**Kick-off: drive unit for heavy-lift drone arms**

Builders of crop-spraying and cargo multirotors want one catalogue item that turns a bare arm into a working one: an electric propulsion motor with its speed controller (ESC), a mount for the arm and a navigation lamp. They fit it with hand tools. We plan 1,500 a year.

**What it must do**
- Turn a 36 x 12 inch propeller of 250 g and give 245 N of peak thrust from a 14-cell pack (51.8 V), at 4,300 rpm and 4,900 W in.
- Have a speed constant of 100 rpm/V, by which customers match their units.
- Still give 235 N on a 12-cell pack at 44.4 V.
- Hover with 14 kg a rotor for 20 minutes at 40 °C.
- Not turn on its arm when a blade is knocked: 25 N m about the arm's axis.
- Work outdoors from -10 to 40 °C, in rain, dust and spray.

**What it must fit**
- Arm tube: 35 ±0.1 mm outside, at least 30 mm inside. The battery leads and a throttle pair with a three-way servo plug run inside it. Some customers also lock the tube with 4 mm blind rivets.
- Propeller: 12 mm bore, four M4 screws on a 31 mm circle.
- Spray nozzle bracket below the arm: two M3 screws 28 mm apart.
- Folded arms lie close together, so without propeller and loose leads it stays within 260 mm along the arm, 125 mm across and 125 mm high.
- Mass: 2 kg at most without propeller.

**Cost and means**

The factory cost should stay under €220. We have CNC machining, coil winding, balancing, electronics assembly and a test bay. Regular suppliers cover castings, forgings, sheet metal, composites, mouldings, profiles, pressings, springs, sintered parts, rubber, heat treatment and plating.

## Design

Positions run from the middle of the motor's foot: X inboard along the arm, Z along the thrust. Sizes are in mm.

**What the propeller asks**

The ideal power for 245 N through a 0.914 m disc is 245^1.5 / √(2 × 1.225 × 0.656) = 3.0 kW. A good propeller reaches about 0.7 of the ideal, so the shaft must give 4.3 kW. At 4,300 rpm (450 rad/s) that is 9.5 N m. Hover at 137 N works out at 5.4 N m in the same way. The 245 N and the 25 N m of a knocked blade pass through rotor, shaft, bearings, base and mount into the tube.

**Torque inside 125 mm**

1. *Direct drive.* A 3:1 gearbox would need only 3.2 N m from the motor, but at 12,900 rpm, with oil, seals and gears to pay for and keep dry. The propeller sits straight on an outer-rotor motor.
2. *Wide and short.* The core is 100 across and 18.5 high, so the shear in the air gap is 9.5 / (2π × 0.0503² × 0.0185) = 32 kPa. At half the diameter the same shear needs about 75 of core, and the unit would stand some 170 high. The wide motor is 110 across.
3. *Many poles.* There are 42 magnets over 36 teeth. Short poles need little steel behind them, so the rotor ring's wall is 2. The price is 21 × 4,300 / 60 = 1,505 Hz in the core, hence 74 sheets of 0.25.
4. *Winding.* Neighbouring teeth are wound in 18 pairs of 17 turns. Three pairs in series and two paths in parallel make each phase, in delta. I estimate 104 rpm/V, still to be measured.

**Where the controller goes**

5. In the aircraft's body it would need three phase leads through each arm in place of two battery leads. Under the motor, its 23.5 depth would make the unit about 137 high. It goes inboard of the motor, on a bridge that is part of the mount, where the propeller's wash cools it.
6. The transistors press through a soft pad against a roof with 15 fins. The room is potted in silicone against spray. The housing is milled from 6061-T6: a die-casting tool would weigh on 1,500 units a year.
7. Three 4 mm pins under the motor enter sockets in the controller's front as it slides along the bridge.

**Holding the tube and letting the leads in**

8. *One split clamp.* Two half shells would need screws on both sides, six in place of three. One barrel with a slit of 2 and three M4 pinch screws grips the tube over 68. Milled from bar it would start as 143 × 49 × 53.5, or 1.0 kg. The cost aim decides for an extruded 6061-T6 profile that brings flange, barrel and lugs with it.
9. *The leads' turn.* Battery and throttle leads run in a gutter under a separate motor plate, drop through a window and turn back into the tube's cut end. The window is only 20.5 long. Beyond it, a web of 5.25 stays between gutter and bore to carry the pinch. A moulded guide covers the tube's edge.
10. *Rivets and nozzle.* Two pairs of 4.1 holes take the rivets, the outer pair 8.1 from the tube's end. The thicker lug has the two M3 threads for the bracket.

**Keeping the rotor on**

11. Two sealed 6002 bearings stand 20.5 apart, centre to centre. A knock of 25 N m loads each with 25 / 0.0205 = 1.2 kN, against a static rating of about 2.85 kN.
12. Thrust runs from the cap through four M4 screws into the shaft's flange, then through circlip and shim into the lower bearing, which bears on a shoulder in the base. A cup over the circlip keeps it from opening. A pressed shaft would save these pieces, but the rotor would then need a press to come off.
13. A wave washer preloads the pair: 123 N/mm × 0.65 = 80 N.
14. The outer rings are 0.02 tight in aluminium. That is gone after 0.02 / (32 × 11e-6) = 57 K of warming, so they are also bonded.

**Heat and weather**

15. A closed motor would keep water out but trap the heat of a 20-minute hover. This one is open, with a varnished winding and epoxy-coated slots. Air enters by 17 windows in the base, passes the coils and six windows in the cap, and leaves through a moulded fan cover with 18 blades.
16. The lamp closes the barrel's outboard end. Stops of 0.9 set the squeeze of its 1.2 gasket.

**Making**

- Clamp: extruded, sawn, bored, milled.
- Motor plate and ESC housing: milled from flat 6061-T6.
- Base and rotor cap: turned from 6061-T6, with the seats that centre core and rotor in one chucking, then milled.
- Shaft: stainless 420, turned, hardened, ground. Rotor ring: S355 tube, turned and painted.
- Laminations: stamped from 0.25 strip of the thin grade NO25, with a bonding coat. M270-35A means 0.35 strip, with (0.35 / 0.25)² = 2.0 times the eddy-current loss at 1,505 Hz.
- Fan cover, lead guide and pin holder: moulded in PA6-GF30. Lens: moulded polycarbonate.
- ESC lid: laser-cut 5052. Pad, grommet and gasket: die cut.
- Bought: bearings, magnets, connectors, circlip, shim, washer, screws.

**Assembly and service**

1. Bond, coat, wind and varnish the core.
2. Join shaft, cap, ring and magnets, and balance them to G6.3.
3. Press the bearings into the base, bond on the core, and solder the winding's ends into the pins.
4. Lower the rotor in, then fit shim, circlip and locking cover from below and the fan cover from above.
5. Solder all leads to the ESC board through the grommet, then fit, pot and close the controller.
6. Bond the guide into the clamp, lay the leads, and screw the motor plate over them.
7. Screw the motor on from below through the barrel, then slide the controller onto its pins.
8. Plug in and fit the lamp, and run the unit on a thrust stand.

Propeller, fan cover and lamp come off on the arm. The motor screws are reached through the space that the tube fills, so the unit must leave the arm before the motor does. The same holds for the controller, whose leads lie under the motor plate.

**Check against the brief**

- 245 N, 4,300 rpm and 4,900 W at 51.8 V: missed until the phase pins are rated for the current (see the weak spots); thrust, speed and power are also to be tested. I expect 94 A from the battery (51.8 × 94 = 4.9 kW) and 118 A in the motor.
- 100 rpm/V: to be tested; estimate 104.
- 235 N at 44.4 V: missed. I expect 214 N, and 237 N only with a charged pack at 48.3 V. Fewer turns would cure it but raise the speed constant, to about 104 × 48.3 / 44.4 = 113 rpm/V, and the motor's current by 9%. Question to the buyer before release: is 214 N enough on 12 cells, or may the constant rise?
- 20-minute hover at 40 °C: to be tested; about 120 W of motor loss is expected.
- 25 N m about the arm: to be tested. I estimate 30 N m of grip with 1.8 N m on each pinch screw.
- Rain, dust, spray and -10 to 40 °C: to be tested. The motor is open, and I claim no sealing class.
- Tube, propeller and bracket interfaces: met, with a spigot of 11.98 for the propeller's 12 bore, its four M4 threads on a 31 circle, the bracket's two M3 threads 28 apart, and a lead sleeve of 17 for the tube's 30, though a tube of 35.1 has no play in the smallest bore, also 35.1, and goes in only with the pinch screws loose.
- Fitting with hand tools: met; a 3 mm hex key turns the three pinch screws that hold the tube.
- Envelope: met, at 230 × 110 × 113 against 260 × 125 × 125.
- Mass: met by estimate, at 1.7 kg, or 1.8 kg with the loose leads, against 2 kg; to be weighed.
- €220: not costed; all pieces and the assembly must be priced for 1,500 a year before release. The extruded clamp, the moulded parts and the milled housing serve it.

Weak spots: at full thrust each phase pin carries 118 × √(2/3) = 96 A against a 70 A rating, and the 12 AWG battery leads carry 94 / 3.3 = 28 A/mm². Both are for seconds only and need a temperature test. But a pin that burns out stops a rotor in flight, so pins and sockets rated for the full current must replace these before release. Being thicker, they will not fit at the present spacing of 6.5 between the battery leads, so the pin holder, its outlet in the base and the controller's front must be laid out anew with them. The model still has the 70 A pins, their sockets and the old layout around them. The unit has no main fuse or switch; the aircraft's battery plug isolates it.

design.py (build123d, millimetres) builds the pieces and their assembly, and ends with product, the parts list, where each made piece names the folder of its shop programs. Its other words: bodies: what moves as one, the first standing still; joins: how the copies of a body hold; joints: a tree, each at 0 in the pose drawn; flexible: thin and springy; cables: drawn only; order: each copy with the way it comes from, and how far; show: about six seconds of the product at work; stands: false if it is held, hung or bolted down; mounted: what a wall, door or bench holds; part_of: the larger machine; in_place: wound, tied or threaded where it sits; carries: the load of its use; yearly: how many are made in a year; spec: the ratings, loads, sizes and flows of such a product; drives: what moves each axis; tools: tool points with their payload; tolerances: datums, sizes and fits that matter, by piece. Part 1 of 2:

FILE: design.py
"""Propulsion unit for one arm of a heavy-lift multirotor: 100 KV outrunner, tube clamp with lamp, and ESC.

The unit's own frame: X inboard along the arm, Y across it, Z along the thrust, from the middle of the motor's foot.
"""
from math import atan2, cos, degrees, radians, sin, sqrt, tan

from build123d import *


# Metric threads: pitch and clearance hole
PITCH = {2.5: 0.45, 3: 0.5, 4: 0.7}
CLEAR = {2.5: 2.9, 3: 3.4, 4: 4.5}
COUNTERBORE = {3: 6, 4: 7.6}
SINK_RATIO = 2.24  # ISO 10642 head
LEAD_IN, EDGE_BREAK = 0.5, 0.5

# Motor base
MOTOR_R = 55
FOOT_R, FOOT_H, FOOT_EDGE, FOOT_ROOT = 36.5, 1.5, 0.6, 0.9
DISH_R, DISH_H = 53.7, 3.7
RIM_LOW, RIM_TOP, RIM_IN = 5, 9.5, 53
VENT_IN, VENT_OUT, VENT_CORNER = 41, 51.5, 2
SPOKE_W, SPOKE_FIRST, SPOKE_STEP, SPOKES_A_SIDE = 3, 14, 19, 9
FLOOR_LOW, FLOOR_HIGH, FLOOR_STEP_R = 3.8, 5.5, 42.2
COLUMN_R, POCKET_IN, POCKET_OUT, POCKET_FLOOR, RIB_HALF_ANGLE = 18.6, 19, 30, 3, 21
OUTLET_FROM, OUTLET_TO, OUTLET_W = 35, 50.5, 19  # the inboard window, which takes the motor's plug
MOTOR_BOLT_R, MOTOR_THREAD = 20, 11.5  # motor foot: 4 x M4 on a 40 circle
DIAGONALS = (45, 135, 225, 315)

# Bearings 6002 and shaft
BEARING_ID, BEARING_OD, BEARING_W, BEARING_EDGE, INNER_RING_OD, BALL_D, RACE_PLAY = 15, 32, 9, 0.3, 20.4, 4.76, 0.02
LOWER_BEARING, UPPER_BEARING, SHOULDER_BORE = 4, 24.5, 28.5
SEAT_D = BEARING_OD - 0.02  # to 0.028 tight, which the C4 play takes up; retaining compound holds the rings when warm aluminium outgrows that
JOURNAL_D = BEARING_ID - 0.01  # g5: the upper ring slides under its spring, and the bell pulls off without a press
COLUMN_TOP = UPPER_BEARING + BEARING_W
# Preload spring: 123 N/mm and 2.15 high when free, so 80 N as fitted
WAVE_OD, WAVE_ID, WAVE_T, WAVES, WAVE_FITTED, WAVE_PRESS = 20.5, 17, 0.45, 3, 1.5, 0.2
COLLAR_D, COLLAR_LOW, COLLAR_ROOT = 16.4, COLUMN_TOP + 0.2, 0.3  # centres the spring, and stops the bell in a hard landing
SHAFT_END, SHAFT_TOP, SHAFT_BORE, SHAFT_BORE_DEPTH, SHAFT_THREAD = 1, 52.5, 8, 36, 7.5
SHAFT_FLANGE_D, SHAFT_FLANGE_LOW, HUB_LOW, SPIGOT_D, SPIGOT_PLAY = 32, COLUMN_TOP + WAVE_FITTED, 39.5, 12, 0.02
RELIEF_L, RELIEF_DEPTH, RELIEF_R, RELIEF_RAMP = 2, 0.2, 0.6, 0.75  # DIN 509 E
SHIM_OD, SHIM_ID, SHIM_T = 21, BEARING_ID + 0.1, 0.5  # DIN 988, picked in steps of 0.1 to bring the spring to its fitted height
CLIP_T, CLIP_GROOVE_D, CLIP_GROOVE_W = 1, 14.3, 1.1  # DIN 471 for a shaft of 15
CLIP_LOW = LOWER_BEARING - SHIM_T - CLIP_T  # the groove's wall that carries the thrust
LOCK_OD, LOCK_ID, LOCK_FLOOR, LOCK_H, LOCK_PILOT = 24.4, 22, 2.5, 4.8, 0.6

# Stator
TEETH, CORE_R, CORE_BORE_R, YOKE_R, KEY_FLAT_R = 36, 50, 33, 36.5, 32
TOOTH_W, SHOE_W, SHOE_FROM = 3.4, 5.4, 49.2
SHEET_T, SHEETS, STACK_LOW, BOND = 0.25, 74, 10.5, 0.04
STACK_H = SHEETS * SHEET_T
STACK_TOP = STACK_LOW + STACK_H
LEDGE_R = 33.8
TOOTH_STEP = 360 / TEETH
SLOT_COAT, COAT_FROM_R, ENAMEL = 0.2, 34, 0.03  # bore, rim and the ring that sits on the ledge are masked from the coat
WIRE_D, WIRE_PITCH, LEGS_A_TOOTH, FIRST_TURN, TAIL_END = 1.3, 1.35, 17, 37.4, 9.8
CROSSOVER_D = 1.7  # the wire in its glass-fibre sleeve
LANES = ((34.9, 9.2), (34.9, 7.4), (34.9, 4.9), (37.2, 4.9), (39, 4.9), (40.8, 4.9))  # radius and height of each path's crossovers
BED_TOP, BED_WALL_R, BED_WALL_TOP = 7, 36.3, 10.2

# Motor plug: three 4 mm bullet pins in a holder, and their sockets in the ESC's front
BULLET_D, BULLET_BODY_D, BULLET_CUP_D, BULLET_CUP_L, BULLET_NOSE = 4, 5, 3.6, 5, 0.4
PIN_FROM, PIN_BODY_L, PIN_L, SOCKET_FROM, SOCKET_L, SOCKET_DEPTH = 42.5, 7, 14.5, 50.5, 14, 7.5
HOLDER_FROM, HOLDER_TO, HOLDER_W, HOLDER_H, HOLDER_CORNER, HOLDER_DRAFT = 41.5, 59.3, 20.6, 7.8, 2, 0.6  # its face presses 0.3 into the grommet
HOLDER_WEB, PIN_SEAT_D, WEB_HOLE, SHROUD_D, SHROUD_MOUTH = 0.8, 5.1, 4.3, 5.4, 0.4
TONGUE_L, TONGUE_TOP, TONGUE_WALL, TONGUE_PLAY = 7, 5.3, 1.8, 0.1

# Rotor
RING_LOW, RING_TOP, RING_IN_R = 10.5, 31, 53
POLES, AIR_GAP, MAGNET_W, NOTCH_W, NOTCH_H = 42, 0.5, 6.4, 6.5, 2.5
RING_PRESS, RING_EDGE, CAP_IN_R = 0.08, 0.3, 51
CAP_RIM_TOP, CAP_GROOVE_R, CAP_GROOVE_W, CAP_BEAD_R, WEB_LOW, WEB_TOP = 35, 53.8, 1.1, 54.6, 35, 38
HUB_R, PROP_SEAT, PROP_BOLT_R, PROP_THREAD = 22, 50, 15.5, 7.5  # propeller seat: 4 x M4 on a 31 circle
HUB_BOLT_R, HUB_SCREW_SEAT = 12, 45
HUB_CHAMFER = 1  # clears the radius at the root of the shaft's spigot
CAP_SPOKES, CAP_SPOKE_W, CAP_VENT_IN, CAP_VENT_OUT, CAP_VENT_CORNER = 6, 9, 26, 48, 4.5
FAN_R, FAN_H, FAN_WALL, FAN_EDGE, FAN_DRAFT = 54, 6, 2, 1.2, 1.5
FAN_BORE_R, FAN_BLADES, FAN_BLADE_T, FAN_BLADE_IN, FAN_BLADE_GAP = 22.2, 18, 1.2, 28, 0.4
FAN_SLOT_R, FAN_SLOT_W, FAN_SLOT_ARC = 47.5, 5, 7
FAN_BOLT_R, FAN_BOSS_D, FAN_RECESS_D, FAN_SCREW_SEAT = 36, 10, 6.6, 3

# Motor plate
DECK_W, DECK_END, DECK_CORNER, PLATE_T = 49, 53, 4, 7
DECK_BOLT_X, DECK_BOLT_Y, DECK_SCREW_SEAT = 47.3, 20.7, -3.4
PILOT_D, PILOT_H, RECESS_D, RECESS_FLOOR = 31.9, 1.5, 26, -2.3
FORK_FROM, FORK_W, FUNNEL_FROM, CHANNEL_FROM, CHANNEL_H, PLATE_FILLET = 33, 33, 19, -38, 3.4, 4.5

# Clamp
FLANGE_LOW, BRIDGE_END, BRIDGE_NOSE = -13, 90, 2.5
TUBE_D, TUBE_Z, BARREL_R, NECK_R = 35, -33.5, 19.5, 7  # arm tube of 35
BORE_D = TUBE_D + 0.1  # a tube of 35 +-0.1 slides in by hand
MOUTH_D = BORE_D + 2 * LEAD_IN
MOUTH_X, SWEEP_R = 34, 33
TUBE_END, TUBE_STOP_D, TUBE_STOP_L = -34.8, 33.1, 4  # the arm tube ends two rivet diameters past the outer rivets
GUIDE_RIM, GUIDE_RIM_R, GUIDE_CROWN_R, GUIDE_CROWN = 1.2, 16.3, 13.5, 1.8  # the lead guide, between tube and stop
GUIDE_EYE_R, GUIDE_COLLAR_T, GUIDE_COLLAR_L = 7.6, 1.6, 2.5
TUBE_STOP = TUBE_END - GUIDE_RIM
LUG_HEAD_Y, LUG_NUT_Y, LUG_LOW, LUG_FROM, LUG_FILLET, LUG_ROOT, SLIT_W = -7, 9, -60.5, -32, 4.5, 1, 2
RIB_LOW, RIB_NOSE = TUBE_Z - BARREL_R, 1.2
PINCH_X, PINCH_Z = (-26.5, -1.5, 23.5), -56.6
NOZZLE_X, NOZZLE_Y, NOZZLE_THREAD = (-21, 7), 5.3, 5.5
KEYHOLE_X, KEYHOLE_W, KEYHOLE_L = -44.3, 7.5, 12.5
RIVET_X, RIVET_D = (-26.7, -2), 4.1  # for blind rivets of 4 through the arm tube
LENS_SCREW_X, LENS_SCREW_PROUD = -47, 0.2
KEY_SLOT_W, KEY_SLOT_L, KEY_SLOT_Z, KEY_SLOT_FLOOR, MOTOR_SCREW_SEAT = 8.4, 34, -33, 10, -10
WINDOW_FROM, WINDOW_TO, WINDOW_W, WINDOW_CORNER = -42.5, -22, 18, 6  # way of the leads into the barrel, whose top stays shut beyond it to carry the pinch
TROUGH_FLOOR, TROUGH_PLAY = -10.7, 0.3  # way of the leads along the bridge, as wide as the plate's fork

# ESC; its origin lies on the plane of the motor's foot, above the end of the bridge
HOOD_FRONT, HOOD_BACK, HOOD_TOP, HOOD_CLEAR_R = -36, 1.5, 14, 56.5
ESC_FROM, ESC_END, ESC_LOW, ESC_CORNER, ESC_HEEL, LID_T = 0.2, 77, -11, 3.3, 2, 2
FINS, FIN_PITCH, GROOVE_W, FIN_TOP, FIN_ROOT, SIDE_GROOVE = 15, 4.85, 3, 10.5, 7, 1.2
HOOD_BOLT_X, HOOD_SCREW_SEAT = (-25, -12.5), 7.5
LID_BOLT_X, LID_BOLT_Y, LID_THREAD = (3.4, 73.8), 21.2, 7
ROOM_FROM, ROOM_TO, ROOM_W, ROOM_CORNER = -29, 74.5, 35.4, 4.2
BAY_FROM, BAY_TO, BAY_W = 5.2, 72, 42
HOOD_ROOF, HOOD_ROOM_TO, HOOD_ROOM_W, THROAT_W, GROMMET_W, GROMMET_T = 12.5, 0, 33.6, 45, 39, 2
BOARD_TOP, ROOF, ROOF_BAND_W, LEDGE_L = -1, 2.4, 28.4, 10
BOARD_T, BOARD_GAP, BOARD_NOSE, BOARD_BOLT_X, BOARD_BOLT_Y, BOARD_THREAD = 2, 0.6, 1, (11, 66), 17.2, 4.8
BOARD_LOW = BOARD_TOP - BOARD_T
PAD_FROM, PAD_TO, PAD_W, PAD_T = 4, 72, 27, 1.5  # squeezed to 1.1 over the transistors
GROMMET_GRIP = 0.88  # its holes are 12% tighter than what passes them
GROMMET_LEAST_HOLE = GROMMET_T / 2  # the thinnest punch that lasts; the lamp's wires just fill it, and the potting holds them
POTTING_LOW, KEEL_W = TROUGH_FLOOR + TROUGH_PLAY, FORK_W - 2 * TROUGH_PLAY  # grommet and potting reach into the bridge's trough

# Leads
POWER_D, PHASE_D, THIN_D = 4.5, 4, 1.4
LAMP_WIRE_D = 1  # 28 AWG; a JST GH contact takes insulation of 0.76 to 1
POWER_Y, PHASE_Y, LEAD_Z, THIN_Y, THIN_PITCH = 12.8, 6.5, -6.5, 14.7, 2.2
THIN_Z, TURN_R, TURN_X = BOARD_TOP + THIN_D / 2, 3 * POWER_D, TUBE_END + 9.2  # the leads' turn round the guide
POWER_PAD_X, THIN_PAD_X, PHASE_PAD_X, PHASE_PAD_Y = -18.6, -26.9, (16, 38, 60), -4
SLEEVE_D, SLEEVE_WALL, SLEEVE_FROM, SLEEVE_TO, RUN_Z = 17, 0.4, 28, 60, -37

# Lamp; its origin is the middle of the barrel's end, with Z outboard
LENS_R, LENS_FLANGE_H, LENS_ROOT_R, LENS_FRONT_R, LENS_H, LENS_WALL = 19.3, 3.8, 16.2, 15.2, 10, 2
LENS_LIP_R, DOME_R, DOME_FOOT, DOME_H = 13, 9.7, 7.2, 2.3
GUSSETS, GUSSET_W, GUSSET_FIRST = 6, 2.6, 4
LENS_SPIGOT_R, LENS_SPIGOT_L, LENS_IN_R, LENS_THREAD, LENS_CORE_HOLE = 17.4, 8.5, 14.8, 6.4, 7.4
POST_W, POST_IN, LAMP_BOLT_R, LAMP_PILOT, LAMP_PILOT_DEPTH, STOP_D, STOP_H = 5, 7.8, 11.8, 1.8, 9, 4.4, 0.9
LAMP_BOLT_ANGLES = (-50, 130)  # clear of the battery leads
GASKET_OD, GASKET_ID, GASKET_T, LAMP_BOARD_D, LAMP_BOARD_T, LAMP_HOLE = 34.2, 28.2, 1.2, 33.6, 1.6, 2.4
WASHER_OD, WASHER_ID, WASHER_T = 5, 2.2, 0.3  # seals under the lamp's screws
LAMP_BACK = -LENS_SPIGOT_L - STOP_H - LAMP_BOARD_T
LAMP_SOCKET, LAMP_SOCKET_MOUTH = (-1, -10.3), 2.8  # JST GH, on the board's back
LAMP_PLUG_L, LAMP_PLUG_W, LAMP_PLUG_H, LAMP_PLUG_PITCH, LAMP_LOOP_R = 2.6, 3.75, 4.15, 1.25, 13.5

TILT = 10.6

UP = (Align.CENTER, Align.CENTER, Align.MIN)
DOWN = (Align.CENTER, Align.CENTER, Align.MAX)


def polar(r, angle):
    return r * cos(radians(angle)), r * sin(radians(angle))


def both_sides(xs, y):
    return [(x, side * y) for x in xs for side in (-1, 1)]


MOTOR_BOLTS = [polar(MOTOR_BOLT_R, a) for a in DIAGONALS]
HUB_BOLTS = [polar(HUB_BOLT_R, a) for a in DIAGONALS]
PROP_BOLTS = [polar(PROP_BOLT_R, a - 45) for a in DIAGONALS]
FAN_BOLTS = [polar(FAN_BOLT_R, k * 360 / CAP_SPOKES) for k in range(CAP_SPOKES)]
DECK_BOLTS = both_sides((-DECK_BOLT_X, DECK_BOLT_X), DECK_BOLT_Y)
HOOD_BOLTS = both_sides(HOOD_BOLT_X, DECK_BOLT_Y)
BRIDGE_BOLTS = [(BRIDGE_END + x, y) for x, y in HOOD_BOLTS]
LID_BOLTS = both_sides(LID_BOLT_X, LID_BOLT_Y)
BOARD_BOLTS = both_sides(BOARD_BOLT_X, BOARD_BOLT_Y)
LAMP_BOLTS = [polar(LAMP_BOLT_R, a) for a in LAMP_BOLT_ANGLES]
PHASE_YS = (-PHASE_Y, 0, PHASE_Y)
THIN_YS = {(side, k): side * THIN_Y + k * THIN_PITCH / 2 for side in (-1, 1) for k in (-1, 1)}
GROOVE_X = [ESC_END - (k + 1) * FIN_PITCH + GROOVE_W / 2 for k in range(FINS)]


def turned(*points):
    """Half section (radius, height) to revolve about Z."""
    with BuildSketch(Plane.XZ) as section:
        with BuildLine():
            Polyline(*points, close=True)
        make_face()
    return section.sketch


def bay(x0, x1, width, corner):
    """Rounded rectangle from x0 to x1, centred on the arm."""
    with BuildSketch() as outline:
        with Locations(((x0 + x1) / 2, 0)):
            RectangleRounded(x1 - x0, width, corner)
    return outline.sketch


def blind_thread(size, depth):
    """Room of a blind tapped hole, down from its mouth, with the tap drill's run-out."""
    with BuildPart() as hole:
        Cylinder(size / 2, depth, align=DOWN)
        Cylinder((size - PITCH[size]) / 2, depth + 3 * PITCH[size], align=DOWN)
    return hole.part


def vent(inner, outer, first, last, spoke, corner):
    """Opening between two radii and two straight spokes."""
    with BuildSketch() as opening:
        Circle(outer)
        Circle(inner, mode=Mode.SUBTRACT)
        Polygon((0, 0), polar(2 * outer, first), polar(2 * outer, last), align=None, mode=Mode.INTERSECT)
        for angle in (first, last):
            Rectangle(4 * outer, spoke, rotation=angle, mode=Mode.SUBTRACT)
        fillet(opening.vertices(), corner)
    return opening.sketch


# ---------------------------------------------------------------- stator side

def base_vents():
    spokes = [SPOKE_FIRST + k * SPOKE_STEP + half for half in (0, 180) for k in range(SPOKES_A_SIDE)]
    return [vent(VENT_IN, VENT_OUT, a, b, SPOKE_W, VENT_CORNER) for a, b in zip(spokes, spokes[1:])]


def base_outlet():
    return bay(OUTLET_FROM, OUTLET_TO, OUTLET_W, VENT_CORNER)


def base_pockets():
    with BuildSketch() as pockets:
        for angle in DIAGONALS:
            with BuildLine(mode=Mode.PRIVATE) as path:
                CenterArc((0, 0), (POCKET_IN + POCKET_OUT) / 2, angle + RIB_HALF_ANGLE, 90 - 2 * RIB_HALF_ANGLE)
            SlotArc(path.edge(), POCKET_OUT - POCKET_IN)
    return pockets.sketch


def make_motor_base():
    seat, bore, shoulder, c = CORE_BORE_R - BOND, SEAT_D / 2, SHOULDER_BORE / 2, LEAD_IN
    with BuildPart() as base:
        revolve(turned(
            (bore + c, 0), (FOOT_R - FOOT_EDGE, 0), (FOOT_R, FOOT_EDGE), (FOOT_R, FOOT_H), (DISH_R, DISH_H), (MOTOR_R, RIM_LOW),
            (MOTOR_R, RIM_TOP), (RIM_IN, RIM_TOP), (RIM_IN, FLOOR_HIGH), (FLOOR_STEP_R, FLOOR_HIGH), (FLOOR_STEP_R, FLOOR_LOW),
            (LEDGE_R, FLOOR_LOW), (LEDGE_R, STACK_LOW), (seat, STACK_LOW), (seat, STACK_TOP - c), (seat - c, STACK_TOP),
            (COLUMN_R, STACK_TOP), (COLUMN_R, COLUMN_TOP), (bore + c, COLUMN_TOP), (bore, COLUMN_TOP - c), (bore, UPPER_BEARING),
            (shoulder, UPPER_BEARING), (shoulder, LOWER_BEARING + BEARING_W), (bore, LOWER_BEARING + BEARING_W), (bore, c)), Axis.Z)
        fillet(base.edges().filter_by(GeomType.CIRCLE).filter_by_position(Axis.Z, FOOT_H - 0.1, FOOT_H + 0.1), FOOT_ROOT)
        for opening in (*base_vents(), base_outlet()):
            extrude(opening, RIM_TOP, dir=(0, 0, 1), mode=Mode.SUBTRACT)
        extrude(Plane.XY.offset(POCKET_FLOOR) * base_pockets(), COLUMN_TOP, dir=(0, 0, 1), mode=Mode.SUBTRACT)
        with Locations(Pos(0, 0, STACK_LOW)), PolarLocations(KEY_FLAT_R - BOND, 1, DIAGONALS[0]):  # flat that keys the core
            Box(5, 2 * CORE_BORE_R, COLUMN_TOP, align=(Align.MIN, Align.CENTER, Align.MIN), mode=Mode.SUBTRACT)
        with Locations(*[Location((x, y, 0), (180, 0, 0)) for x, y in MOTOR_BOLTS]):
            add(blind_thread(4, MOTOR_THREAD), mode=Mode.SUBTRACT)
    return base.part


def core_outline(coat=0.0):
    """Yoke, teeth and shoes, thicker by a coat."""
    with BuildSketch() as outline:
        Circle(YOKE_R + coat)
        with PolarLocations(0, TEETH):
            Rectangle(CORE_R, TOOTH_W + 2 * coat, align=(Align.MIN, Align.CENTER))
        with PolarLocations(SHOE_FROM - coat, TEETH):
            Rectangle(CORE_R - SHOE_FROM + 1, SHOE_W + 2 * coat, align=(Align.MIN, Align.CENTER))
        Circle(CORE_R, mode=Mode.INTERSECT)
    return outline.sketch


def make_lamination():
    with BuildPart() as lamination:
        with BuildSketch():
            add(core_outline())
            with BuildSketch(mode=Mode.SUBTRACT):
                Circle(CORE_BORE_R)
                with PolarLocations(KEY_FLAT_R, 1, DIAGONALS[0]):
                    Rectangle(5, 2 * CORE_BORE_R, align=(Align.MIN, Align.CENTER), mode=Mode.SUBTRACT)
        extrude(amount=SHEET_T)
    return lamination.part


def make_slot_insulation():
    """Epoxy powder, fused onto the slots and both ends of the hot core before it is wound."""
    with BuildPart() as coat:
        with BuildSketch(Plane.XY.offset(-SLOT_COAT)):
            add(core_outline(SLOT_COAT))
            Circle(COAT_FROM_R, mode=Mode.SUBTRACT)
        extrude(amount=STACK_H + 2 * SLOT_COAT)
        extrude(core_outline(), STACK_H, dir=(0, 0, 1), mode=Mode.SUBTRACT)
    return coat.part


def coil_legs():
    """Where the wire runs through the slots: outward round one tooth, across, and inward round its neighbour."""
    side = TOOTH_W / 2 + SLOT_COAT + ENAMEL + WIRE_D / 2
    outward = [Vector(FIRST_TURN + k * WIRE_PITCH / 2, side * (-1) ** k) for k in range(LEGS_A_TOOTH)]
    return outward + [leg.rotate(Axis.Z, TOOTH_STEP) for leg in reversed(outward)]


def make_coil_pair():
    legs = coil_legs()
    ends = [TAIL_END, *[(STACK_TOP, STACK_LOW)[k % 2] for k in range(len(legs) - 1)], TAIL_END]
    with BuildPart() as coils:
        with BuildLine() as wire:
            for k, leg in enumerate(legs):
                straight = Line((leg.X, leg.Y, ends[k]), (leg.X, leg.Y, ends[k + 1]))
                if k + 1 < len(legs):
                    TangentArc(straight @ 1, (legs[k + 1].X, legs[k + 1].Y, ends[k + 1]), tangent=straight % 1)
        with BuildSketch(Plane.XY.offset(TAIL_END)), Locations(legs[0]):
            Circle(WIRE_D / 2)
        sweep(path=wire.wire())
    return coils.part


def make_crossover_bed():
    """Epoxy paste that beds the sleeved crossovers in the base's trough, and seals their joints behind the pins."""
    low = LEAD_Z - BULLET_BODY_D / 2 - 1
    with BuildPart() as bed:
        revolve(turned((LEDGE_R, FLOOR_LOW), (VENT_IN, FLOOR_LOW), (VENT_IN, BED_TOP), (BED_WALL_R, BED_TOP), (BED_WALL_R, BED_WALL_TOP), (LEDGE_R, BED_WALL_TOP)), Axis.Z)
        with BuildSketch(Plane.XY.offset(low)):
            add(base_outlet())
            with Locations((HOLDER_FROM, 0)):
                Rectangle(MOTOR_R, DECK_W, align=(Align.MIN, Align.CENTER), mode=Mode.SUBTRACT)
        extrude(amount=FLOOR_LOW - low)
    return bed.part


def holder_outside():
    """The pin holder, with the tongue that is bonded in the base's outlet; Z runs inboard from its back, and Y along the thrust from its pins."""
    with BuildPart() as outside:
        with BuildSketch():
            RectangleRounded(HOLDER_W, HOLDER_H, HOLDER_CORNER)
        extrude(amount=HOLDER_TO - HOLDER_FROM, taper=HOLDER_DRAFT)
        with BuildSketch():
            RectangleRounded(OUTLET_W - 2 * TONGUE_PLAY, TONGUE_TOP - LEAD_Z, 1, align=(Align.CENTER, Align.MIN))
        extrude(amount=TONGUE_L, taper=HOLDER_DRAFT)
    return outside.part


def holder_back():
    """What is cored from behind: the pins' seats, and the tongue's hollow."""
    with BuildPart() as cores:
        with Locations(*[(y, 0) for y in PHASE_YS]):
            Cylinder(PIN_SEAT_D / 2, PIN_FROM + PIN_BODY_L - HOLDER_FROM, align=UP)
        with BuildSketch(), Locations((0, HOLDER_H / 2 + 0.5)):
            RectangleRounded(OUTLET_W - 2 * TONGUE_WALL, TONGUE_TOP - LEAD_Z - HOLDER_H / 2 - 0.5 - TONGUE_WALL, 0.8, align=(Align.CENTER, Align.MIN))
        extrude(amount=TONGUE_L - TONGUE_WALL, taper=HOLDER_DRAFT)
    return cores.part


def holder_front():
    """What is cored from the front: the shrouds that the sockets enter, and the holes for the pins."""
    seat, face, shroud = PIN_FROM + PIN_BODY_L - HOLDER_FROM, HOLDER_TO - HOLDER_FROM, SHROUD_D / 2
    with BuildPart(mode=Mode.PRIVATE) as core:
        revolve(turned((0, seat), (WEB_HOLE / 2, seat), (WEB_HOLE / 2, seat + HOLDER_WEB), (shroud - 0.07, seat + HOLDER_WEB),
                       (shroud, face - SHROUD_MOUTH), (shroud + SHROUD_MOUTH, face), (0, face)), Axis.Z)
    with BuildPart() as cores:
        with Locations(*[(y, 0) for y in PHASE_YS]):
            add(core.part)
    return cores.part


def make_pin_holder():
    with BuildPart() as holder:
        add(holder_outside())
        add(holder_back(), mode=Mode.SUBTRACT)
        add(holder_front(), mode=Mode.SUBTRACT)
    return holder.part


def make_phase_pin():
    """Bullet pin of 4: four ends of the winding are soldered in its cup."""
    with BuildPart() as pin:
        Cylinder(BULLET_BODY_D / 2, PIN_BODY_L, align=UP)
        Cylinder(BULLET_D / 2, PIN_L, align=UP)
        chamfer(pin.edges().sort_by(Axis.Z)[-1], 2 * BULLET_NOSE)
        Cylinder(BULLET_CUP_D / 2, BULLET_CUP_L, align=UP, mode=Mode.SUBTRACT)
    return pin.part


def make_phase_socket():
    """Bullet socket of 4, closed between its bore and its solder cup."""
    with BuildPart() as socket:
        Cylinder(BULLET_BODY_D / 2, SOCKET_L, align=UP)
        chamfer(socket.edges().sort_by(Axis.Z)[0], BULLET_NOSE)
        Cylinder(BULLET_D / 2, SOCKET_DEPTH, align=UP, mode=Mode.SUBTRACT)
        with Locations((0, 0, SOCKET_L)):
            Cylinder(BULLET_CUP_D / 2, BULLET_CUP_L, align=DOWN, mode=Mode.SUBTRACT)
    return socket.part


def make_ring(outer, inner, height, edge=0):
    """Plain bought ring: a bearing's ring, a shim, a sleeve."""
    with BuildPart() as ring:
        Cylinder(outer / 2, height, align=UP)
        Cylinder(inner / 2, height, align=UP, mode=Mode.SUBTRACT)
        if edge:
            chamfer(ring.edges().filter_by(GeomType.CIRCLE), edge)
    return ring.part


def make_bearing_inner_ring():
    with BuildPart() as ring:
        add(make_ring(INNER_RING_OD, BEARING_ID, BEARING_W, BEARING_EDGE))
        with Locations((0, 0, BEARING_W / 2)):
            Torus((BEARING_ID + BEARING_OD) / 4, BALL_D / 2 + RACE_PLAY, mode=Mode.SUBTRACT)
    return ring.part


def make_bearing_outer_ring():
    """With its seals, and with its balls as one ring that runs in the inner raceway"""
    with BuildPart() as ring:
        add(make_ring(BEARING_OD, INNER_RING_OD + 0.6, BEARING_W, BEARING_EDGE))
        with Locations((0, 0, BEARING_W / 2)):
            Torus((BEARING_ID + BEARING_OD) / 4, BALL_D / 2)
    return ring.part


# ---------------------------------------------------------------- rotor

def make_shaft():
    journal, spigot, flange, c = JOURNAL_D / 2, (SPIGOT_D - SPIGOT_PLAY) / 2, SHAFT_FLANGE_D / 2, LEAD_IN
    groove_top, relief = CLIP_LOW + CLIP_GROOVE_W, journal - RELIEF_DEPTH
    with BuildPart() as shaft:
        revolve(turned(
            (0, SHAFT_END), (journal - c, SHAFT_END), (journal, SHAFT_END + c), (journal, CLIP_LOW),
            (CLIP_GROOVE_D / 2, CLIP_LOW), (CLIP_GROOVE_D / 2, groove_top), (journal, groove_top),
            (journal, COLLAR_LOW - RELIEF_L), (relief, COLLAR_LOW - RELIEF_L + RELIEF_RAMP), (relief, COLLAR_LOW),
            (COLLAR_D / 2, COLLAR_LOW), (COLLAR_D / 2, SHAFT_FLANGE_LOW), (flange, SHAFT_FLANGE_LOW),
            (flange, HUB_LOW - c), (flange - c, HUB_LOW), (spigot, HUB_LOW), (spigot, SHAFT_TOP - c), (spigot - c, SHAFT_TOP), (0, SHAFT_TOP)), Axis.Z)
        for z, radius in ((COLLAR_LOW, RELIEF_R), (SHAFT_FLANGE_LOW, COLLAR_ROOT), (HUB_LOW, RELIEF_R)):
            fillet(shaft.edges().filter_by(GeomType.CIRCLE).filter_by_position(Axis.Z, z - 0.1, z + 0.1).sort_by(SortBy.RADIUS)[0], radius)
        with Locations((0, 0, SHAFT_TOP)):
            Cylinder(SHAFT_BORE / 2, SHAFT_BORE_DEPTH, align=DOWN, mode=Mode.SUBTRACT)
        with Locations(Location((0, 0, SHAFT_END), (180, 0, 0))):
            add(blind_thread(3, SHAFT_THREAD), mode=Mode.SUBTRACT)
        with Locations(*[(x, y, HUB_LOW) for x, y in HUB_BOLTS]):
            Cylinder(4 / 2, HUB_LOW - SHAFT_FLANGE_LOW, align=DOWN, mode=Mode.SUBTRACT)
    return shaft.part


def make_preload_spring():
    """Wave washer between the shaft's flange and the upper inner ring; its crests are drawn a little into the flange."""
    rise, angles = WAVE_FITTED + WAVE_PRESS - WAVE_T, range(0, 360, 10)
    rims = [Edge.make_spline([(*polar(d / 2, a), rise * (1 - cos(radians(WAVES * a))) / 2) for a in angles], periodic=True, parameters=list(range(len(angles) + 1)))
            for d in (WAVE_ID, WAVE_OD)]
    with BuildPart() as spring:
        add(Solid.extrude(Face.make_surface_from_curves(*rims), (0, 0, WAVE_T)))
    return spring.part


def make_circlip():
    with BuildPart() as clip:
        with BuildSketch():
            with Locations((-0.4, 0)):
                Circle(9)
            with Locations((8.7, 2.3), (8.7, -2.3)):
                Circle(1.7)
                Circle(0.85, mode=Mode.SUBTRACT)
            Circle(CLIP_GROOVE_D / 2, mode=Mode.SUBTRACT)
            Rectangle(12, 1.4, align=(Align.MIN, Align.CENTER), mode=Mode.SUBTRACT)
        extrude(amount=CLIP_T)
    return clip.part


def make_locking_cover():
    """Cup on the shaft's end that keeps the circlip from opening."""
    pilot, step, sink = SHIM_ID / 2, LOCK_FLOOR + LOCK_PILOT, 3 * SINK_RATIO / 2
    with BuildPart() as cover:
        revolve(turned(
            (sink, 0), (LOCK_OD / 2 - LEAD_IN, 0), (LOCK_OD / 2, LEAD_IN), (LOCK_OD / 2, LOCK_H), (LOCK_ID / 2, LOCK_H), (LOCK_ID / 2, step),
            (pilot, step), (pilot, LOCK_FLOOR), (CLEAR[3] / 2, LOCK_FLOOR), (CLEAR[3] / 2, sink - CLEAR[3] / 2)), Axis.Z)
    return cover.part


def cap_vent():
    return vent(CAP_VENT_IN, CAP_VENT_OUT, 0, 360 / CAP_SPOKES, CAP_SPOKE_W, CAP_VENT_CORNER)


def make_rotor_cap():
    spigot, recess, bore, c = RING_IN_R + RING_PRESS / 2, SHAFT_FLANGE_D / 2 + 0.2, SPIGOT_D / 2, LEAD_IN
    low, bead = STACK_TOP - NOTCH_H, CAP_RIM_TOP + CAP_GROOVE_W
    with BuildPart() as cap:
        revolve(turned(
            (bore + HUB_CHAMFER, HUB_LOW), (recess, HUB_LOW), (recess, WEB_LOW), (CAP_IN_R, WEB_LOW), (CAP_IN_R, low), (spigot - c, low), (spigot, low + c),
            (spigot, RING_TOP), (MOTOR_R, RING_TOP), (MOTOR_R, CAP_RIM_TOP), (CAP_GROOVE_R, CAP_RIM_TOP), (CAP_GROOVE_R, bead),
            (CAP_BEAD_R, bead), (CAP_BEAD_R, WEB_TOP - c), (CAP_BEAD_R - c, WEB_TOP), (HUB_R, WEB_TOP), (HUB_R, PROP_SEAT - c),
            (HUB_R - c, PROP_SEAT), (bore, PROP_SEAT), (bore, HUB_LOW + HUB_CHAMFER)), Axis.Z)
        with BuildSketch(Plane.XY.offset(WEB_LOW)), PolarLocations(0, CAP_SPOKES):
            add(cap_vent())
        extrude(amount=WEB_TOP - WEB_LOW, mode=Mode.SUBTRACT)
        with BuildSketch(Plane.XY.offset(low)), PolarLocations(RING_IN_R, POLES):  # notches that space the magnets
            Rectangle(8, NOTCH_W)
        extrude(amount=NOTCH_H, mode=Mode.SUBTRACT)
        with Locations(*[(x, y, PROP_SEAT) for x, y in HUB_BOLTS]):
            CounterBoreHole(CLEAR[4] / 2, COUNTERBORE[4] / 2, PROP_SEAT - HUB_SCREW_SEAT)
        with Locations(*[(x, y, PROP_SEAT) for x, y in PROP_BOLTS]):
            add(blind_thread(4, PROP_THREAD), mode=Mode.SUBTRACT)
        with Locations(*FAN_BOLTS):
            Hole(3 / 2, 2 * PROP_SEAT)
    return cap.part


def make_rotor_ring():
    height, c = RING_TOP - RING_LOW, RING_EDGE
    with BuildPart() as ring:
        revolve(turned((RING_IN_R, 0), (MOTOR_R - c, 0), (MOTOR_R, c), (MOTOR_R, height), (RING_IN_R + c, height), (RING_IN_R, height - c)), Axis.Z)
    return ring.part


def make_magnet():
    with BuildPart() as magnet:
        with BuildSketch():
            Circle(RING_IN_R - BOND)
            Circle(CORE_R + AIR_GAP, mode=Mode.SUBTRACT)
            Rectangle(MOTOR_R, MAGNET_W, align=(Align.MIN, Align.CENTER), mode=Mode.INTERSECT)
        extrude(amount=STACK_H)
    return magnet.part


def fan_outside():
    """The fan cover before it is hollowed: its top with the screws' recesses."""
    lean = tan(radians(FAN_DRAFT))
    with BuildPart() as outside:
        Cone(FAN_R, FAN_R - FAN_H * lean, FAN_H, align=UP)
        fillet(outside.edges().sort_by(Axis.Z)[-1], FAN_EDGE)
        with Locations(*[(x, y, FAN_SCREW_SEAT) for x, y in FAN_BOLTS]):
            Cone(FAN_RECESS_D / 2, FAN_RECESS_D / 2 + FAN_H * lean, FAN_H, align=UP, mode=Mode.SUBTRACT)
    return outside.part


def fan_hollow():
    """The room under the cover's top, between its blades and bosses, with the holes through it."""
    lean, under = tan(radians(FAN_DRAFT)), FAN_H - FAN_WALL
    with BuildPart() as hollow:
        Cone(FAN_R - FAN_WALL, FAN_R - FAN_WALL - under * lean, under, align=UP)
        with BuildSketch(Plane.XY.offset(FAN_BLADE_GAP)), PolarLocations(FAN_BLADE_IN, FAN_BLADES):
            Rectangle(FAN_R - FAN_BLADE_IN, FAN_BLADE_T, align=(Align.MIN, Align.CENTER))
        extrude(amount=under, taper=-FAN_DRAFT, mode=Mode.SUBTRACT)
        with Locations(*FAN_BOLTS):
            Cone(FAN_BOSS_D / 2, FAN_BOSS_D / 2 + under * lean, under, align=UP, mode=Mode.SUBTRACT)
            Cylinder(CLEAR[3] / 2, FAN_SCREW_SEAT, align=UP)
        with Locations((0, 0, under)):
            Cone(FAN_BORE_R + FAN_WALL * lean, FAN_BORE_R, FAN_WALL, align=UP)
        with BuildSketch(Plane.XY.offset(under)), PolarLocations(FAN_SLOT_R, FAN_BLADES, 180 / FAN_BLADES):  # air outlets
            SlotCenterToCenter(FAN_SLOT_R * radians(FAN_SLOT_ARC), FAN_SLOT_W, rotation=90)
        extrude(amount=FAN_WALL, taper=FAN_DRAFT)
    return hollow.part


def make_fan_cover():
    with BuildPart() as cover:
        add(fan_outside())
        add(fan_hollow(), mode=Mode.SUBTRACT)
    return cover.part


# ---------------------------------------------------------------- mount

def plate_outline():
    with BuildSketch() as outline:
        Rectangle(2 * DECK_END, DECK_W)
        fillet(outline.vertices().group_by(Axis.X)[0], DECK_CORNER)
        add(bay(FORK_FROM, 2 * DECK_END, FORK_W, PLATE_FILLET), mode=Mode.SUBTRACT)
    return outline.sketch


def plate_channels():
    """The leads' way under the plate: a funnel from the fork, and a channel over the clamp's window."""
    return bay(FUNNEL_FROM, DECK_END, FORK_W, PLATE_FILLET), bay(CHANNEL_FROM, DECK_END, WINDOW_W, PLATE_FILLET)


def make_motor_plate():
    with BuildPart() as plate:
        extrude(plate_outline(), PLATE_T, dir=(0, 0, -1))
        Cylinder(PILOT_D / 2, PILOT_H, align=UP)
        chamfer(plate.edges().sort_by(Axis.Z)[-1], LEAD_IN)
        with Locations((0, 0, RECESS_FLOOR)):  # room for the locking cover, and its drain
            Cylinder(RECESS_D / 2, PLATE_T, align=UP, mode=Mode.SUBTRACT)
            Hole(CLEAR[3] / 2, PLATE_T)
        for channel in plate_channels():
            extrude(Plane.XY.offset(-PLATE_T) * channel, CHANNEL_H, dir=(0, 0, 1), mode=Mode.SUBTRACT)
        with Locations(*MOTOR_BOLTS):
            Hole(CLEAR[4] / 2, PLATE_T)
        with Locations(*DECK_BOLTS):
            CounterBoreHole(CLEAR[3] / 2, COUNTERBORE[3] / 2, -DECK_SCREW_SEAT)
    return plate.part


def clamp_section():
    """The extrusion's outside, in (Y, Z): flange, neck, barrel and lugs."""
    neck_z = FLANGE_LOW - NECK_R
    neck_y = sqrt((BARREL_R + NECK_R) ** 2 - (neck_z - TUBE_Z) ** 2)
    share = BARREL_R / (BARREL_R + NECK_R)
    with BuildSketch() as section:
        with Locations((0, -PLATE_T)):
            Rectangle(DECK_W, -PLATE_T - FLANGE_LOW, align=(Align.CENTER, Align.MAX))
        waist = (neck_y * share, TUBE_Z + (neck_z - TUBE_Z) * share)
        with BuildLine():
            Line((-neck_y, FLANGE_LOW), (neck_y, FLANGE_LOW))
            for side in (-1, 1):
                TangentArc((side * neck_y, FLANGE_LOW), (side * waist[0], waist[1]), tangent=(-side, 0))
            ThreePointArc(waist, (0, TUBE_Z - BARREL_R), (-waist[0], waist[1]))
        make_face()
        with Locations((LUG_HEAD_Y, LUG_LOW)):
            Rectangle(LUG_NUT_Y - LUG_HEAD_Y, TUBE_Z - LUG_LOW, align=(Align.MIN, Align.MIN))
        fillet(section.vertices().filter_by_position(Axis.Y, LUG_LOW + 1, TUBE_Z), LUG_ROOT)
        chamfer(section.vertices().group_by(Axis.Y)[0], EDGE_BREAK)
        chamfer([section.vertices().sort_by_distance((side * DECK_W / 2, FLANGE_LOW))[0] for side in (-1, 1)], EDGE_BREAK)
    return section.sketch


def mouth_cut():
    """What is cut away inboard of the barrel, in (X, Z)."""
    with BuildSketch() as cut:
        Polygon((MOUTH_X, FLANGE_LOW), (MOUTH_X, LUG_LOW - 10), (BRIDGE_END + 10, LUG_LOW - 10), (BRIDGE_END + 10, FLANGE_LOW), align=None)
        fillet(cut.vertices().group_by(Axis.X)[0].sort_by(Axis.Y)[-1], SWEEP_R)
    return cut.sketch


def lug_cut():
    """What is cut off the lugs at the lamp's end, in (X, Z)."""
    with BuildSketch() as cut:
        Polygon((-DECK_END - 10, RIB_LOW + RIB_NOSE + 10), (-DECK_END - 10, LUG_LOW - 10), (LUG_FROM, LUG_LOW - 10), (LUG_FROM, RIB_LOW),
                (-DECK_END + RIB_NOSE, RIB_LOW), align=None)
        fillet(cut.vertices().group_by(Axis.X)[-1].sort_by(Axis.Y)[-1], LUG_FILLET)
    return cut.sketch


def deck_corners():
    """What is cut off the flange's two corners at the lamp's end."""
    with BuildSketch() as corners:
        with Locations((-DECK_END, 0)):
            Rectangle(2 * DECK_CORNER, DECK_W + 2)
        add(plate_outline(), mode=Mode.SUBTRACT)
    return corners.sketch


def key_slots():
    """Slots in the barrel's side that let the motor screws and their key through, in (X, Z)."""
    with BuildSketch() as slots:
        with Locations(*[(x, KEY_SLOT_Z) for x, y in MOTOR_BOLTS if y > 0]):
            SlotOverall(KEY_SLOT_L, KEY_SLOT_W, rotation=90)
    return slots.sketch


def trough():
    return bay(FUNNEL_FROM, BRIDGE_END + 4 * PLATE_FILLET, FORK_W, PLATE_FILLET)


def gutter():
    """Carries the trough on over the barrel, to the window."""
    return bay(WINDOW_FROM, FORK_FROM, WINDOW_W, WINDOW_CORNER)


def make_clamp():
    with BuildPart() as clamp:
        extrude(Plane.YZ.offset(-DECK_END) * clamp_section(), DECK_END + BRIDGE_END, dir=(1, 0, 0))
        extrude(deck_corners(), TUBE_Z, dir=(0, 0, 1), mode=Mode.SUBTRACT)
        fillet(clamp.edges().filter_by(Axis.Y).group_by(Axis.X)[-1].sort_by(Axis.Z)[-1], BRIDGE_NOSE)
        extrude(Plane.XZ * mouth_cut(), DECK_W, both=True, mode=Mode.SUBTRACT)
        extrude(Plane.XZ * lug_cut(), DECK_W, both=True, mode=Mode.SUBTRACT)
        with Locations(Location((-DECK_END, 0, TUBE_Z), (0, -90, 0))):
            CounterSinkHole(BORE_D / 2, MOUTH_D / 2, DECK_END + TUBE_STOP - TUBE_STOP_L, 90)
        with Locations(Location((BRIDGE_END, 0, TUBE_Z), (0, 90, 0))):
            CounterBoreHole(TUBE_STOP_D / 2, BORE_D / 2, BRIDGE_END - TUBE_STOP, DECK_END + BRIDGE_END)
        with Locations(Location((MOUTH_X, 0, TUBE_Z), (0, 90, 0))):  # lead-in for the arm tube
            Cylinder(MOUTH_D / 2, BRIDGE_END - MOUTH_X, align=UP, mode=Mode.SUBTRACT)
            Cone(BORE_D / 2, MOUTH_D / 2, LEAD_IN, align=DOWN, mode=Mode.SUBTRACT)
        with Locations((0, 0, TUBE_Z)):  # slit
            Box(2 * BRIDGE_END, SLIT_W, TUBE_Z - LUG_LOW, align=DOWN, mode=Mode.SUBTRACT)
        with BuildSketch(Plane.XY.offset(LUG_LOW)), Locations((KEYHOLE_X, 0)):
            SlotOverall(KEYHOLE_L, KEYHOLE_W, rotation=90)
        extrude(amount=TUBE_Z - LUG_LOW, mode=Mode.SUBTRACT)
        extrude(bay(WINDOW_FROM, WINDOW_TO, WINDOW_W, WINDOW_CORNER), -TUBE_Z, dir=(0, 0, -1), mode=Mode.SUBTRACT)
        for lead_way in (trough(), gutter()):
            extrude(lead_way, -TROUGH_FLOOR, dir=(0, 0, -1), mode=Mode.SUBTRACT)
        for side in (-1, 1):
            extrude(Plane.XZ.offset(-side * KEY_SLOT_FLOOR) * key_slots(), DECK_W, dir=(0, side, 0), mode=Mode.SUBTRACT)
        with Locations(*[Location((x, y, LUG_LOW), (180, 0, 0)) for x, y in MOTOR_BOLTS]):
            CounterBoreHole(CLEAR[4] / 2, COUNTERBORE[4] / 2, MOTOR_SCREW_SEAT - LUG_LOW, -LUG_LOW)
        with Locations(*[(x, y, -PLATE_T) for x, y in DECK_BOLTS + BRIDGE_BOLTS]):
            Cylinder(3 / 2, -PLATE_T - FLANGE_LOW + NECK_R / 4, align=DOWN, mode=Mode.SUBTRACT)
        with Locations(*[Location((x, NOZZLE_Y, LUG_LOW), (180, 0, 0)) for x in NOZZLE_X]):
            add(blind_thread(3, NOZZLE_THREAD), mode=Mode.SUBTRACT)
            Cone(3 / 2, 3 / 2 + EDGE_BREAK, EDGE_BREAK, align=DOWN, mode=Mode.SUBTRACT)
        with Locations(*[Location((x, 0, PINCH_Z), (90, 0, 0)) for x in PINCH_X]):
            Cylinder(CLEAR[4] / 2, -LUG_HEAD_Y, align=UP, mode=Mode.SUBTRACT)
            Cylinder(4 / 2, LUG_NUT_Y, align=DOWN, mode=Mode.SUBTRACT)
        with Locations(*[Location((x, 0, TUBE_Z), (90, 0, 0)) for x in RIVET_X]):
            Cylinder(RIVET_D / 2, DECK_W, mode=Mode.SUBTRACT)
        with Locations(*[Location((x, side * BARREL_R, TUBE_Z), (-90 * side, 0, 0)) for x in RIVET_X for side in (-1, 1)]):
            Cone(RIVET_D / 2, RIVET_D / 2 + EDGE_BREAK, EDGE_BREAK, align=DOWN, mode=Mode.SUBTRACT)
        with Locations(*LENS_SCREWS):
            CounterSinkHole(CLEAR[2.5] / 2, 2.5 * SINK_RATIO / 2, BARREL_R, 90)
    return clamp.part


def make_lead_guide():
    """Covers the arm tube's cut end; the leads turn over its crown and through its eye. Z runs outboard from the tube's end."""
    rim, collar = TUBE_D / 2, GUIDE_EYE_R + GUIDE_COLLAR_T
    with BuildPart() as guide:
        with BuildSketch(Plane.XZ):
            with BuildLine():
                Polyline((GUIDE_EYE_R, 0), (GUIDE_EYE_R + 0.1, -GUIDE_COLLAR_L), (collar, -GUIDE_COLLAR_L), (collar + 0.1, 0), (rim, 0),
                         (rim, GUIDE_RIM - 0.3), (rim - 0.3, GUIDE_RIM), (GUIDE_RIM_R, GUIDE_RIM))
                ThreePointArc((GUIDE_RIM_R, GUIDE_RIM), (GUIDE_CROWN_R, GUIDE_CROWN), (GUIDE_EYE_R, 0))
            make_face()
        revolve(axis=Axis.Z)
    return guide.part


LENS_SCREWS = [Location((LENS_SCREW_X, side * (BARREL_R + LENS_SCREW_PROUD), TUBE_Z), (-90 * side, 0, 0)) for side in (-1, 1)]


# ---------------------------------------------------------------- lamp

def lens_outside():
    """Lens, gussets and spigot before they are hollowed."""
    lean = tan(radians(1))
    with BuildPart() as outside:
        with BuildSketch(Plane.XZ) as section:
            with BuildLine():
                Polyline((0, DOME_FOOT + DOME_H), (0, -LENS_SPIGOT_L), (LENS_SPIGOT_R - LEAD_IN, -LENS_SPIGOT_L),
                         (LENS_SPIGOT_R - LENS_SPIGOT_L * lean / 1.5, LEAD_IN - LENS_SPIGOT_L), (LENS_SPIGOT_R, 0), (LENS_R, 0),
                         (LENS_R - 0.3, LENS_FLANGE_H), (LENS_ROOT_R, LENS_FLANGE_H), (LENS_FRONT_R, LENS_H), (LENS_LIP_R, LENS_H), (DOME_R, DOME_FOOT))
                TangentArc((0, DOME_FOOT + DOME_H), (DOME_R, DOME_FOOT), tangent=(1, 0))
            make_face()
            fillet(section.vertices().group_by(Axis.Y)[-1], 1)
            fillet(section.vertices().sort_by_distance((LENS_R, LENS_FLANGE_H))[0], 0.6)
        revolve(axis=Axis.Z)
        with BuildPart(mode=Mode.PRIVATE) as gusset:
            for z, reach, width in ((LENS_FLANGE_H - 0.5, LENS_R - 0.7, GUSSET_W), (LENS_H - 1, LENS_FRONT_R, GUSSET_W / 2)):
                with BuildSketch(Plane.XY.offset(z)), Locations((reach, 0)):
                    Rectangle(reach - LENS_FRONT_R + 1, width, align=(Align.MAX, Align.CENTER))
            loft()
        with PolarLocations(0, GUSSETS, GUSSET_FIRST):
            add(gusset.part)
    return outside.part

def lens_hollow():
    """The lamp's room, between the four posts that take the screws."""
    with BuildPart() as hollow:
        with BuildSketch(Plane.XZ):
            with BuildLine():
                top, foot = DOME_FOOT + DOME_H - LENS_WALL, DOME_FOOT - LENS_WALL
                Polyline((0, top), (0, -LENS_SPIGOT_L), (LENS_IN_R, -LENS_SPIGOT_L), (LENS_IN_R - 0.3, 0),
                         (LENS_FRONT_R - LENS_WALL, LENS_H - LENS_WALL - 0.4), (DOME_R + 0.3, foot))
                TangentArc((0, top), (DOME_R + 0.3, foot), tangent=(1, 0))
            make_face()
        revolve(axis=Axis.Z)
        with BuildSketch(Plane.XY.offset(-LENS_SPIGOT_L)):
            for first in (90, LAMP_BOLT_ANGLES[0]):
                with PolarLocations(POST_IN + POST_W, 2, first):
                    SlotOverall(2 * POST_W, POST_W)
        extrude(amount=LENS_SPIGOT_L + LENS_H, taper=-0.6, mode=Mode.SUBTRACT)
    return hollow.part


def lens_moulding():
    with BuildPart() as lens:
        add(lens_outside())
        add(lens_hollow(), mode=Mode.SUBTRACT)
        with Locations(*[(x, y, -LENS_SPIGOT_L - STOP_H) for x, y in LAMP_BOLTS]):  # stops that set the gasket's squeeze
            Cylinder(STOP_D / 2, STOP_H, align=UP)
            Cone(LAMP_PILOT / 2, LAMP_PILOT / 2 - 0.09, LAMP_PILOT_DEPTH, align=UP, mode=Mode.SUBTRACT)
    return lens.part


def make_lens():
    with BuildPart() as lens:
        add(lens_moulding())
        with Locations(*[Location((0, side * LENS_SPIGOT_R, -DECK_END - LENS_SCREW_X), (-90 * side, 0, 0)) for side in (-1, 1)]):
            Cylinder(2.5 / 2, LENS_THREAD, align=DOWN, mode=Mode.SUBTRACT)
            Cylinder((2.5 - PITCH[2.5]) / 2, LENS_CORE_HOLE, align=DOWN, mode=Mode.SUBTRACT)
    return lens.part


def make_lamp_gasket():
    with BuildPart() as gasket:
        with BuildSketch():
            Circle(GASKET_OD / 2)
            Circle(GASKET_ID / 2, mode=Mode.SUBTRACT)
        extrude(amount=GASKET_T)
    return gasket.part


def make_lamp_board():
    with BuildPart() as board:
        Cylinder(LAMP_BOARD_D / 2, LAMP_BOARD_T, align=UP)
        with Locations(*LAMP_BOLTS):
            Hole(LAMP_HOLE / 2, 2 * LAMP_BOARD_T)
    return board.part


# ---------------------------------------------------------------- ESC

def esc_outline(front):
    with BuildSketch() as outline:
        with Locations((front, 0)):
            Rectangle(ESC_END - front, DECK_W, align=(Align.MIN, Align.CENTER))
        fillet(outline.vertices().group_by(Axis.X)[-1], ESC_CORNER)
    return outline.sketch


def esc_room(gap=0.0, front=ROOM_FROM - 2 * ROOM_CORNER):
    """The room that the board lies in, open to the throat; with a gap, what lies inside it."""
    with BuildSketch() as room:
        add(bay(ROOM_FROM - 2 * ROOM_CORNER, ROOM_TO - gap, ROOM_W - 2 * gap, ROOM_CORNER - gap))
        add(bay(BAY_FROM + gap, BAY_TO - gap, BAY_W - 2 * gap, ROOM_CORNER - gap))
        with Locations((front, 0)):
            Rectangle(ESC_END, DECK_W, align=(Align.MAX, Align.CENTER), mode=Mode.SUBTRACT)
    return room.sketch


def board_outline():
    with BuildSketch() as outline:
        add(esc_room(BOARD_GAP, ROOM_FROM + BOARD_GAP))
        fillet(outline.vertices().group_by(Axis.X)[0], BOARD_NOSE)
    return outline.sketch


def esc_roof():
    """The room above the board, which leaves four ledges for its screws."""
    with BuildSketch() as room:
        add(bay(ROOM_FROM, ROOM_TO, ROOF_BAND_W, ROOM_CORNER))
        add(bay(BAY_FROM + LEDGE_L, BAY_TO - LEDGE_L, BAY_W, ROOM_CORNER))
        add(bay(ROOM_FROM - 2 * ROOM_CORNER, BAY_FROM + 2, ROOM_W, ROOM_CORNER))
    return room.sketch


def esc_throat():
    """The hood's open front, which the grommet closes."""
    return bay(HOOD_FRONT - 2 * ROOM_CORNER, ROOM_FROM, THROAT_W, ROOM_CORNER)


def hood_room():
    return bay(HOOD_FRONT - 2 * ROOM_CORNER, HOOD_ROOM_TO, HOOD_ROOM_W, ROOM_CORNER)


def esc_rooms():
    """The housing's inside: each outline, and how high it reaches."""
    return (esc_room(), BOARD_TOP), (esc_roof(), ROOF), (hood_room(), HOOD_ROOF)


def make_esc_housing():
    with BuildPart() as housing:
        with BuildSketch(Plane.XZ) as side:
            Polygon((HOOD_FRONT, -PLATE_T), (ESC_FROM, -PLATE_T), (ESC_FROM, ESC_LOW), (ESC_END, ESC_LOW), (ESC_END, FIN_TOP),
                    (HOOD_BACK, FIN_TOP), (HOOD_BACK, HOOD_TOP), (HOOD_FRONT, HOOD_TOP), align=None)
            fillet(side.vertices().sort_by_distance((ESC_FROM, -PLATE_T))[0], ESC_HEEL)
        extrude(amount=DECK_W / 2, both=True)
        fillet(housing.edges().filter_by(Axis.Z).group_by(Axis.X)[-1], ESC_CORNER)
        with Locations((-BRIDGE_END, 0)):  # clears the motor
            Cylinder(HOOD_CLEAR_R, 4 * HOOD_TOP, mode=Mode.SUBTRACT)
        with Locations(*[(x, 0, FIN_ROOT) for x in GROOVE_X]):
            Box(GROOVE_W, DECK_W, FIN_TOP, align=UP, mode=Mode.SUBTRACT)
        with Locations(*both_sides(GROOVE_X, DECK_W / 2)):
            Box(GROOVE_W, 2 * SIDE_GROOVE, 4 * FIN_TOP, mode=Mode.SUBTRACT)
        for room, top in (*esc_rooms(), (esc_throat(), HOOD_ROOF)):
            extrude(Plane.XY.offset(ESC_LOW) * room, top - ESC_LOW, dir=(0, 0, 1), mode=Mode.SUBTRACT)
        with Locations(*[(x, y, HOOD_TOP) for x, y in HOOD_BOLTS]):
            CounterBoreHole(CLEAR[3] / 2, COUNTERBORE[3] / 2, HOOD_TOP - HOOD_SCREW_SEAT)
        with Locations(*[Location((x, y, ESC_LOW), (180, 0, 0)) for x, y in LID_BOLTS]):
            add(blind_thread(2.5, LID_THREAD), mode=Mode.SUBTRACT)
        with Locations(*[Location((x, y, BOARD_TOP), (180, 0, 0)) for x, y in BOARD_BOLTS]):
            add(blind_thread(2.5, BOARD_THREAD), mode=Mode.SUBTRACT)
    return housing.part


def make_esc_lid():
    with BuildPart() as lid:
        extrude(esc_outline(ESC_FROM), LID_T, dir=(0, 0, 1))
        with Locations(*[Location((x, y, 0), (180, 0, 0)) for x, y in LID_BOLTS]):
            CounterSinkHole(CLEAR[2.5] / 2, 2.5 * SINK_RATIO / 2, LID_T, 90)
    return lid.part


def make_esc_board():
    with BuildPart() as board:
        extrude(board_outline(), BOARD_T, dir=(0, 0, 1))
        with Locations(*BOARD_BOLTS):
            Hole(2.7 / 2, 2 * BOARD_T)
    return board.part


def make_thermal_pad():
    with BuildPart() as pad:
        extrude(bay(PAD_FROM, PAD_TO, PAD_W, 3), PAD_T, dir=(0, 0, 1))
    return pad.part


def make_grommet():
    """Closes the hood's front against the potting, and holds each lead and socket in a hole of its own."""
    passages = [*[(y, LEAD_Z, POWER_D) for y in (-POWER_Y, POWER_Y)], *[(y, LEAD_Z, BULLET_BODY_D) for y in PHASE_YS],
                *[(THIN_YS[side, k], THIN_Z, d) for side, d in ((-1, THIN_D), (1, LAMP_WIRE_D)) for k in (-1, 1)]]
    with BuildPart() as grommet:
        with BuildSketch(Plane.YZ.offset(ROOM_FROM - GROMMET_T)):
            with Locations((0, HOOD_ROOF)):
                Rectangle(GROMMET_W, HOOD_ROOF + PLATE_T, align=(Align.CENTER, Align.MAX))
                Rectangle(KEEL_W, HOOD_ROOF - POTTING_LOW, align=(Align.CENTER, Align.MAX))
            for y, z, d in passages:
                with Locations((y, z)):
                    Circle(max(GROMMET_GRIP * d, GROMMET_LEAST_HOLE) / 2, mode=Mode.SUBTRACT)
        extrude(amount=GROMMET_T)
    return grommet.part


def make_potting():
    """Silicone that fills the housing behind the grommet: it seals board and joints, and takes the capacitors' heat to the hood."""
    with BuildPart() as potting:
        for room, top in esc_rooms():
            extrude(Plane.XY.offset(POTTING_LOW) * room, top - POTTING_LOW, dir=(0, 0, 1))
        split(bisect_by=Plane.YZ.offset(ROOM_FROM))
        with Locations(*[(ESC_FROM, side * (KEEL_W + DECK_W) / 2, -PLATE_T) for side in (-1, 1)]):  # clear of the bridge
            Box(ESC_END, DECK_W, PLATE_T, align=(Align.MAX, Align.CENTER, Align.MAX), mode=Mode.SUBTRACT)
        extrude(Plane.XY.offset(BOARD_LOW) * board_outline(), BOARD_T, dir=(0, 0, 1), mode=Mode.SUBTRACT)
        extrude(Plane.XY.offset(ROOF) * bay(PAD_FROM, PAD_TO, PAD_W, 3), PAD_T, dir=(0, 0, -1), mode=Mode.SUBTRACT)
        with Locations(*[(x, y, BOARD_LOW) for x, y in BOARD_BOLTS]):
            Cylinder(4.5 / 2, 2.5, align=DOWN, mode=Mode.SUBTRACT)
        with Locations(*[Location((SOCKET_FROM - BRIDGE_END, y, LEAD_Z), (0, 90, 0)) for y in PHASE_YS]):
            Cylinder(BULLET_BODY_D / 2, SOCKET_L, align=UP, mode=Mode.SUBTRACT)
    return potting.part


# ---------------------------------------------------------------- bought parts

def make_cap_screw(size, length):
    """ISO 4762."""
    head, key = {2.5: (4.5, 2), 3: (5.5, 2.5), 4: (7, 3)}[size]
    with BuildPart() as screw:
        Cylinder(head / 2, size, align=UP)
        chamfer(screw.edges().sort_by(Axis.Z)[-1], size / 10)
        Cylinder(size / 2, length, align=DOWN)
        with BuildSketch(Plane.XY.offset(size)):
            RegularPolygon(key / 2, 6, major_radius=False)
        extrude(amount=-0.55 * size, mode=Mode.SUBTRACT)
    return screw.part


def make_sunk_screw(size, length):
    """ISO 10642."""
    head, key = size * SINK_RATIO / 2, {2.5: 1.5, 3: 2}[size]
    with BuildPart() as screw:
        revolve(turned((0, 0), (0, -length), (size / 2, -length), (size / 2, size / 2 - head), (head, 0)), Axis.Z)
        with BuildSketch():
            RegularPolygon(key / 2, 6, major_radius=False)
        extrude(amount=-0.44 * size, mode=Mode.SUBTRACT)
    return screw.part
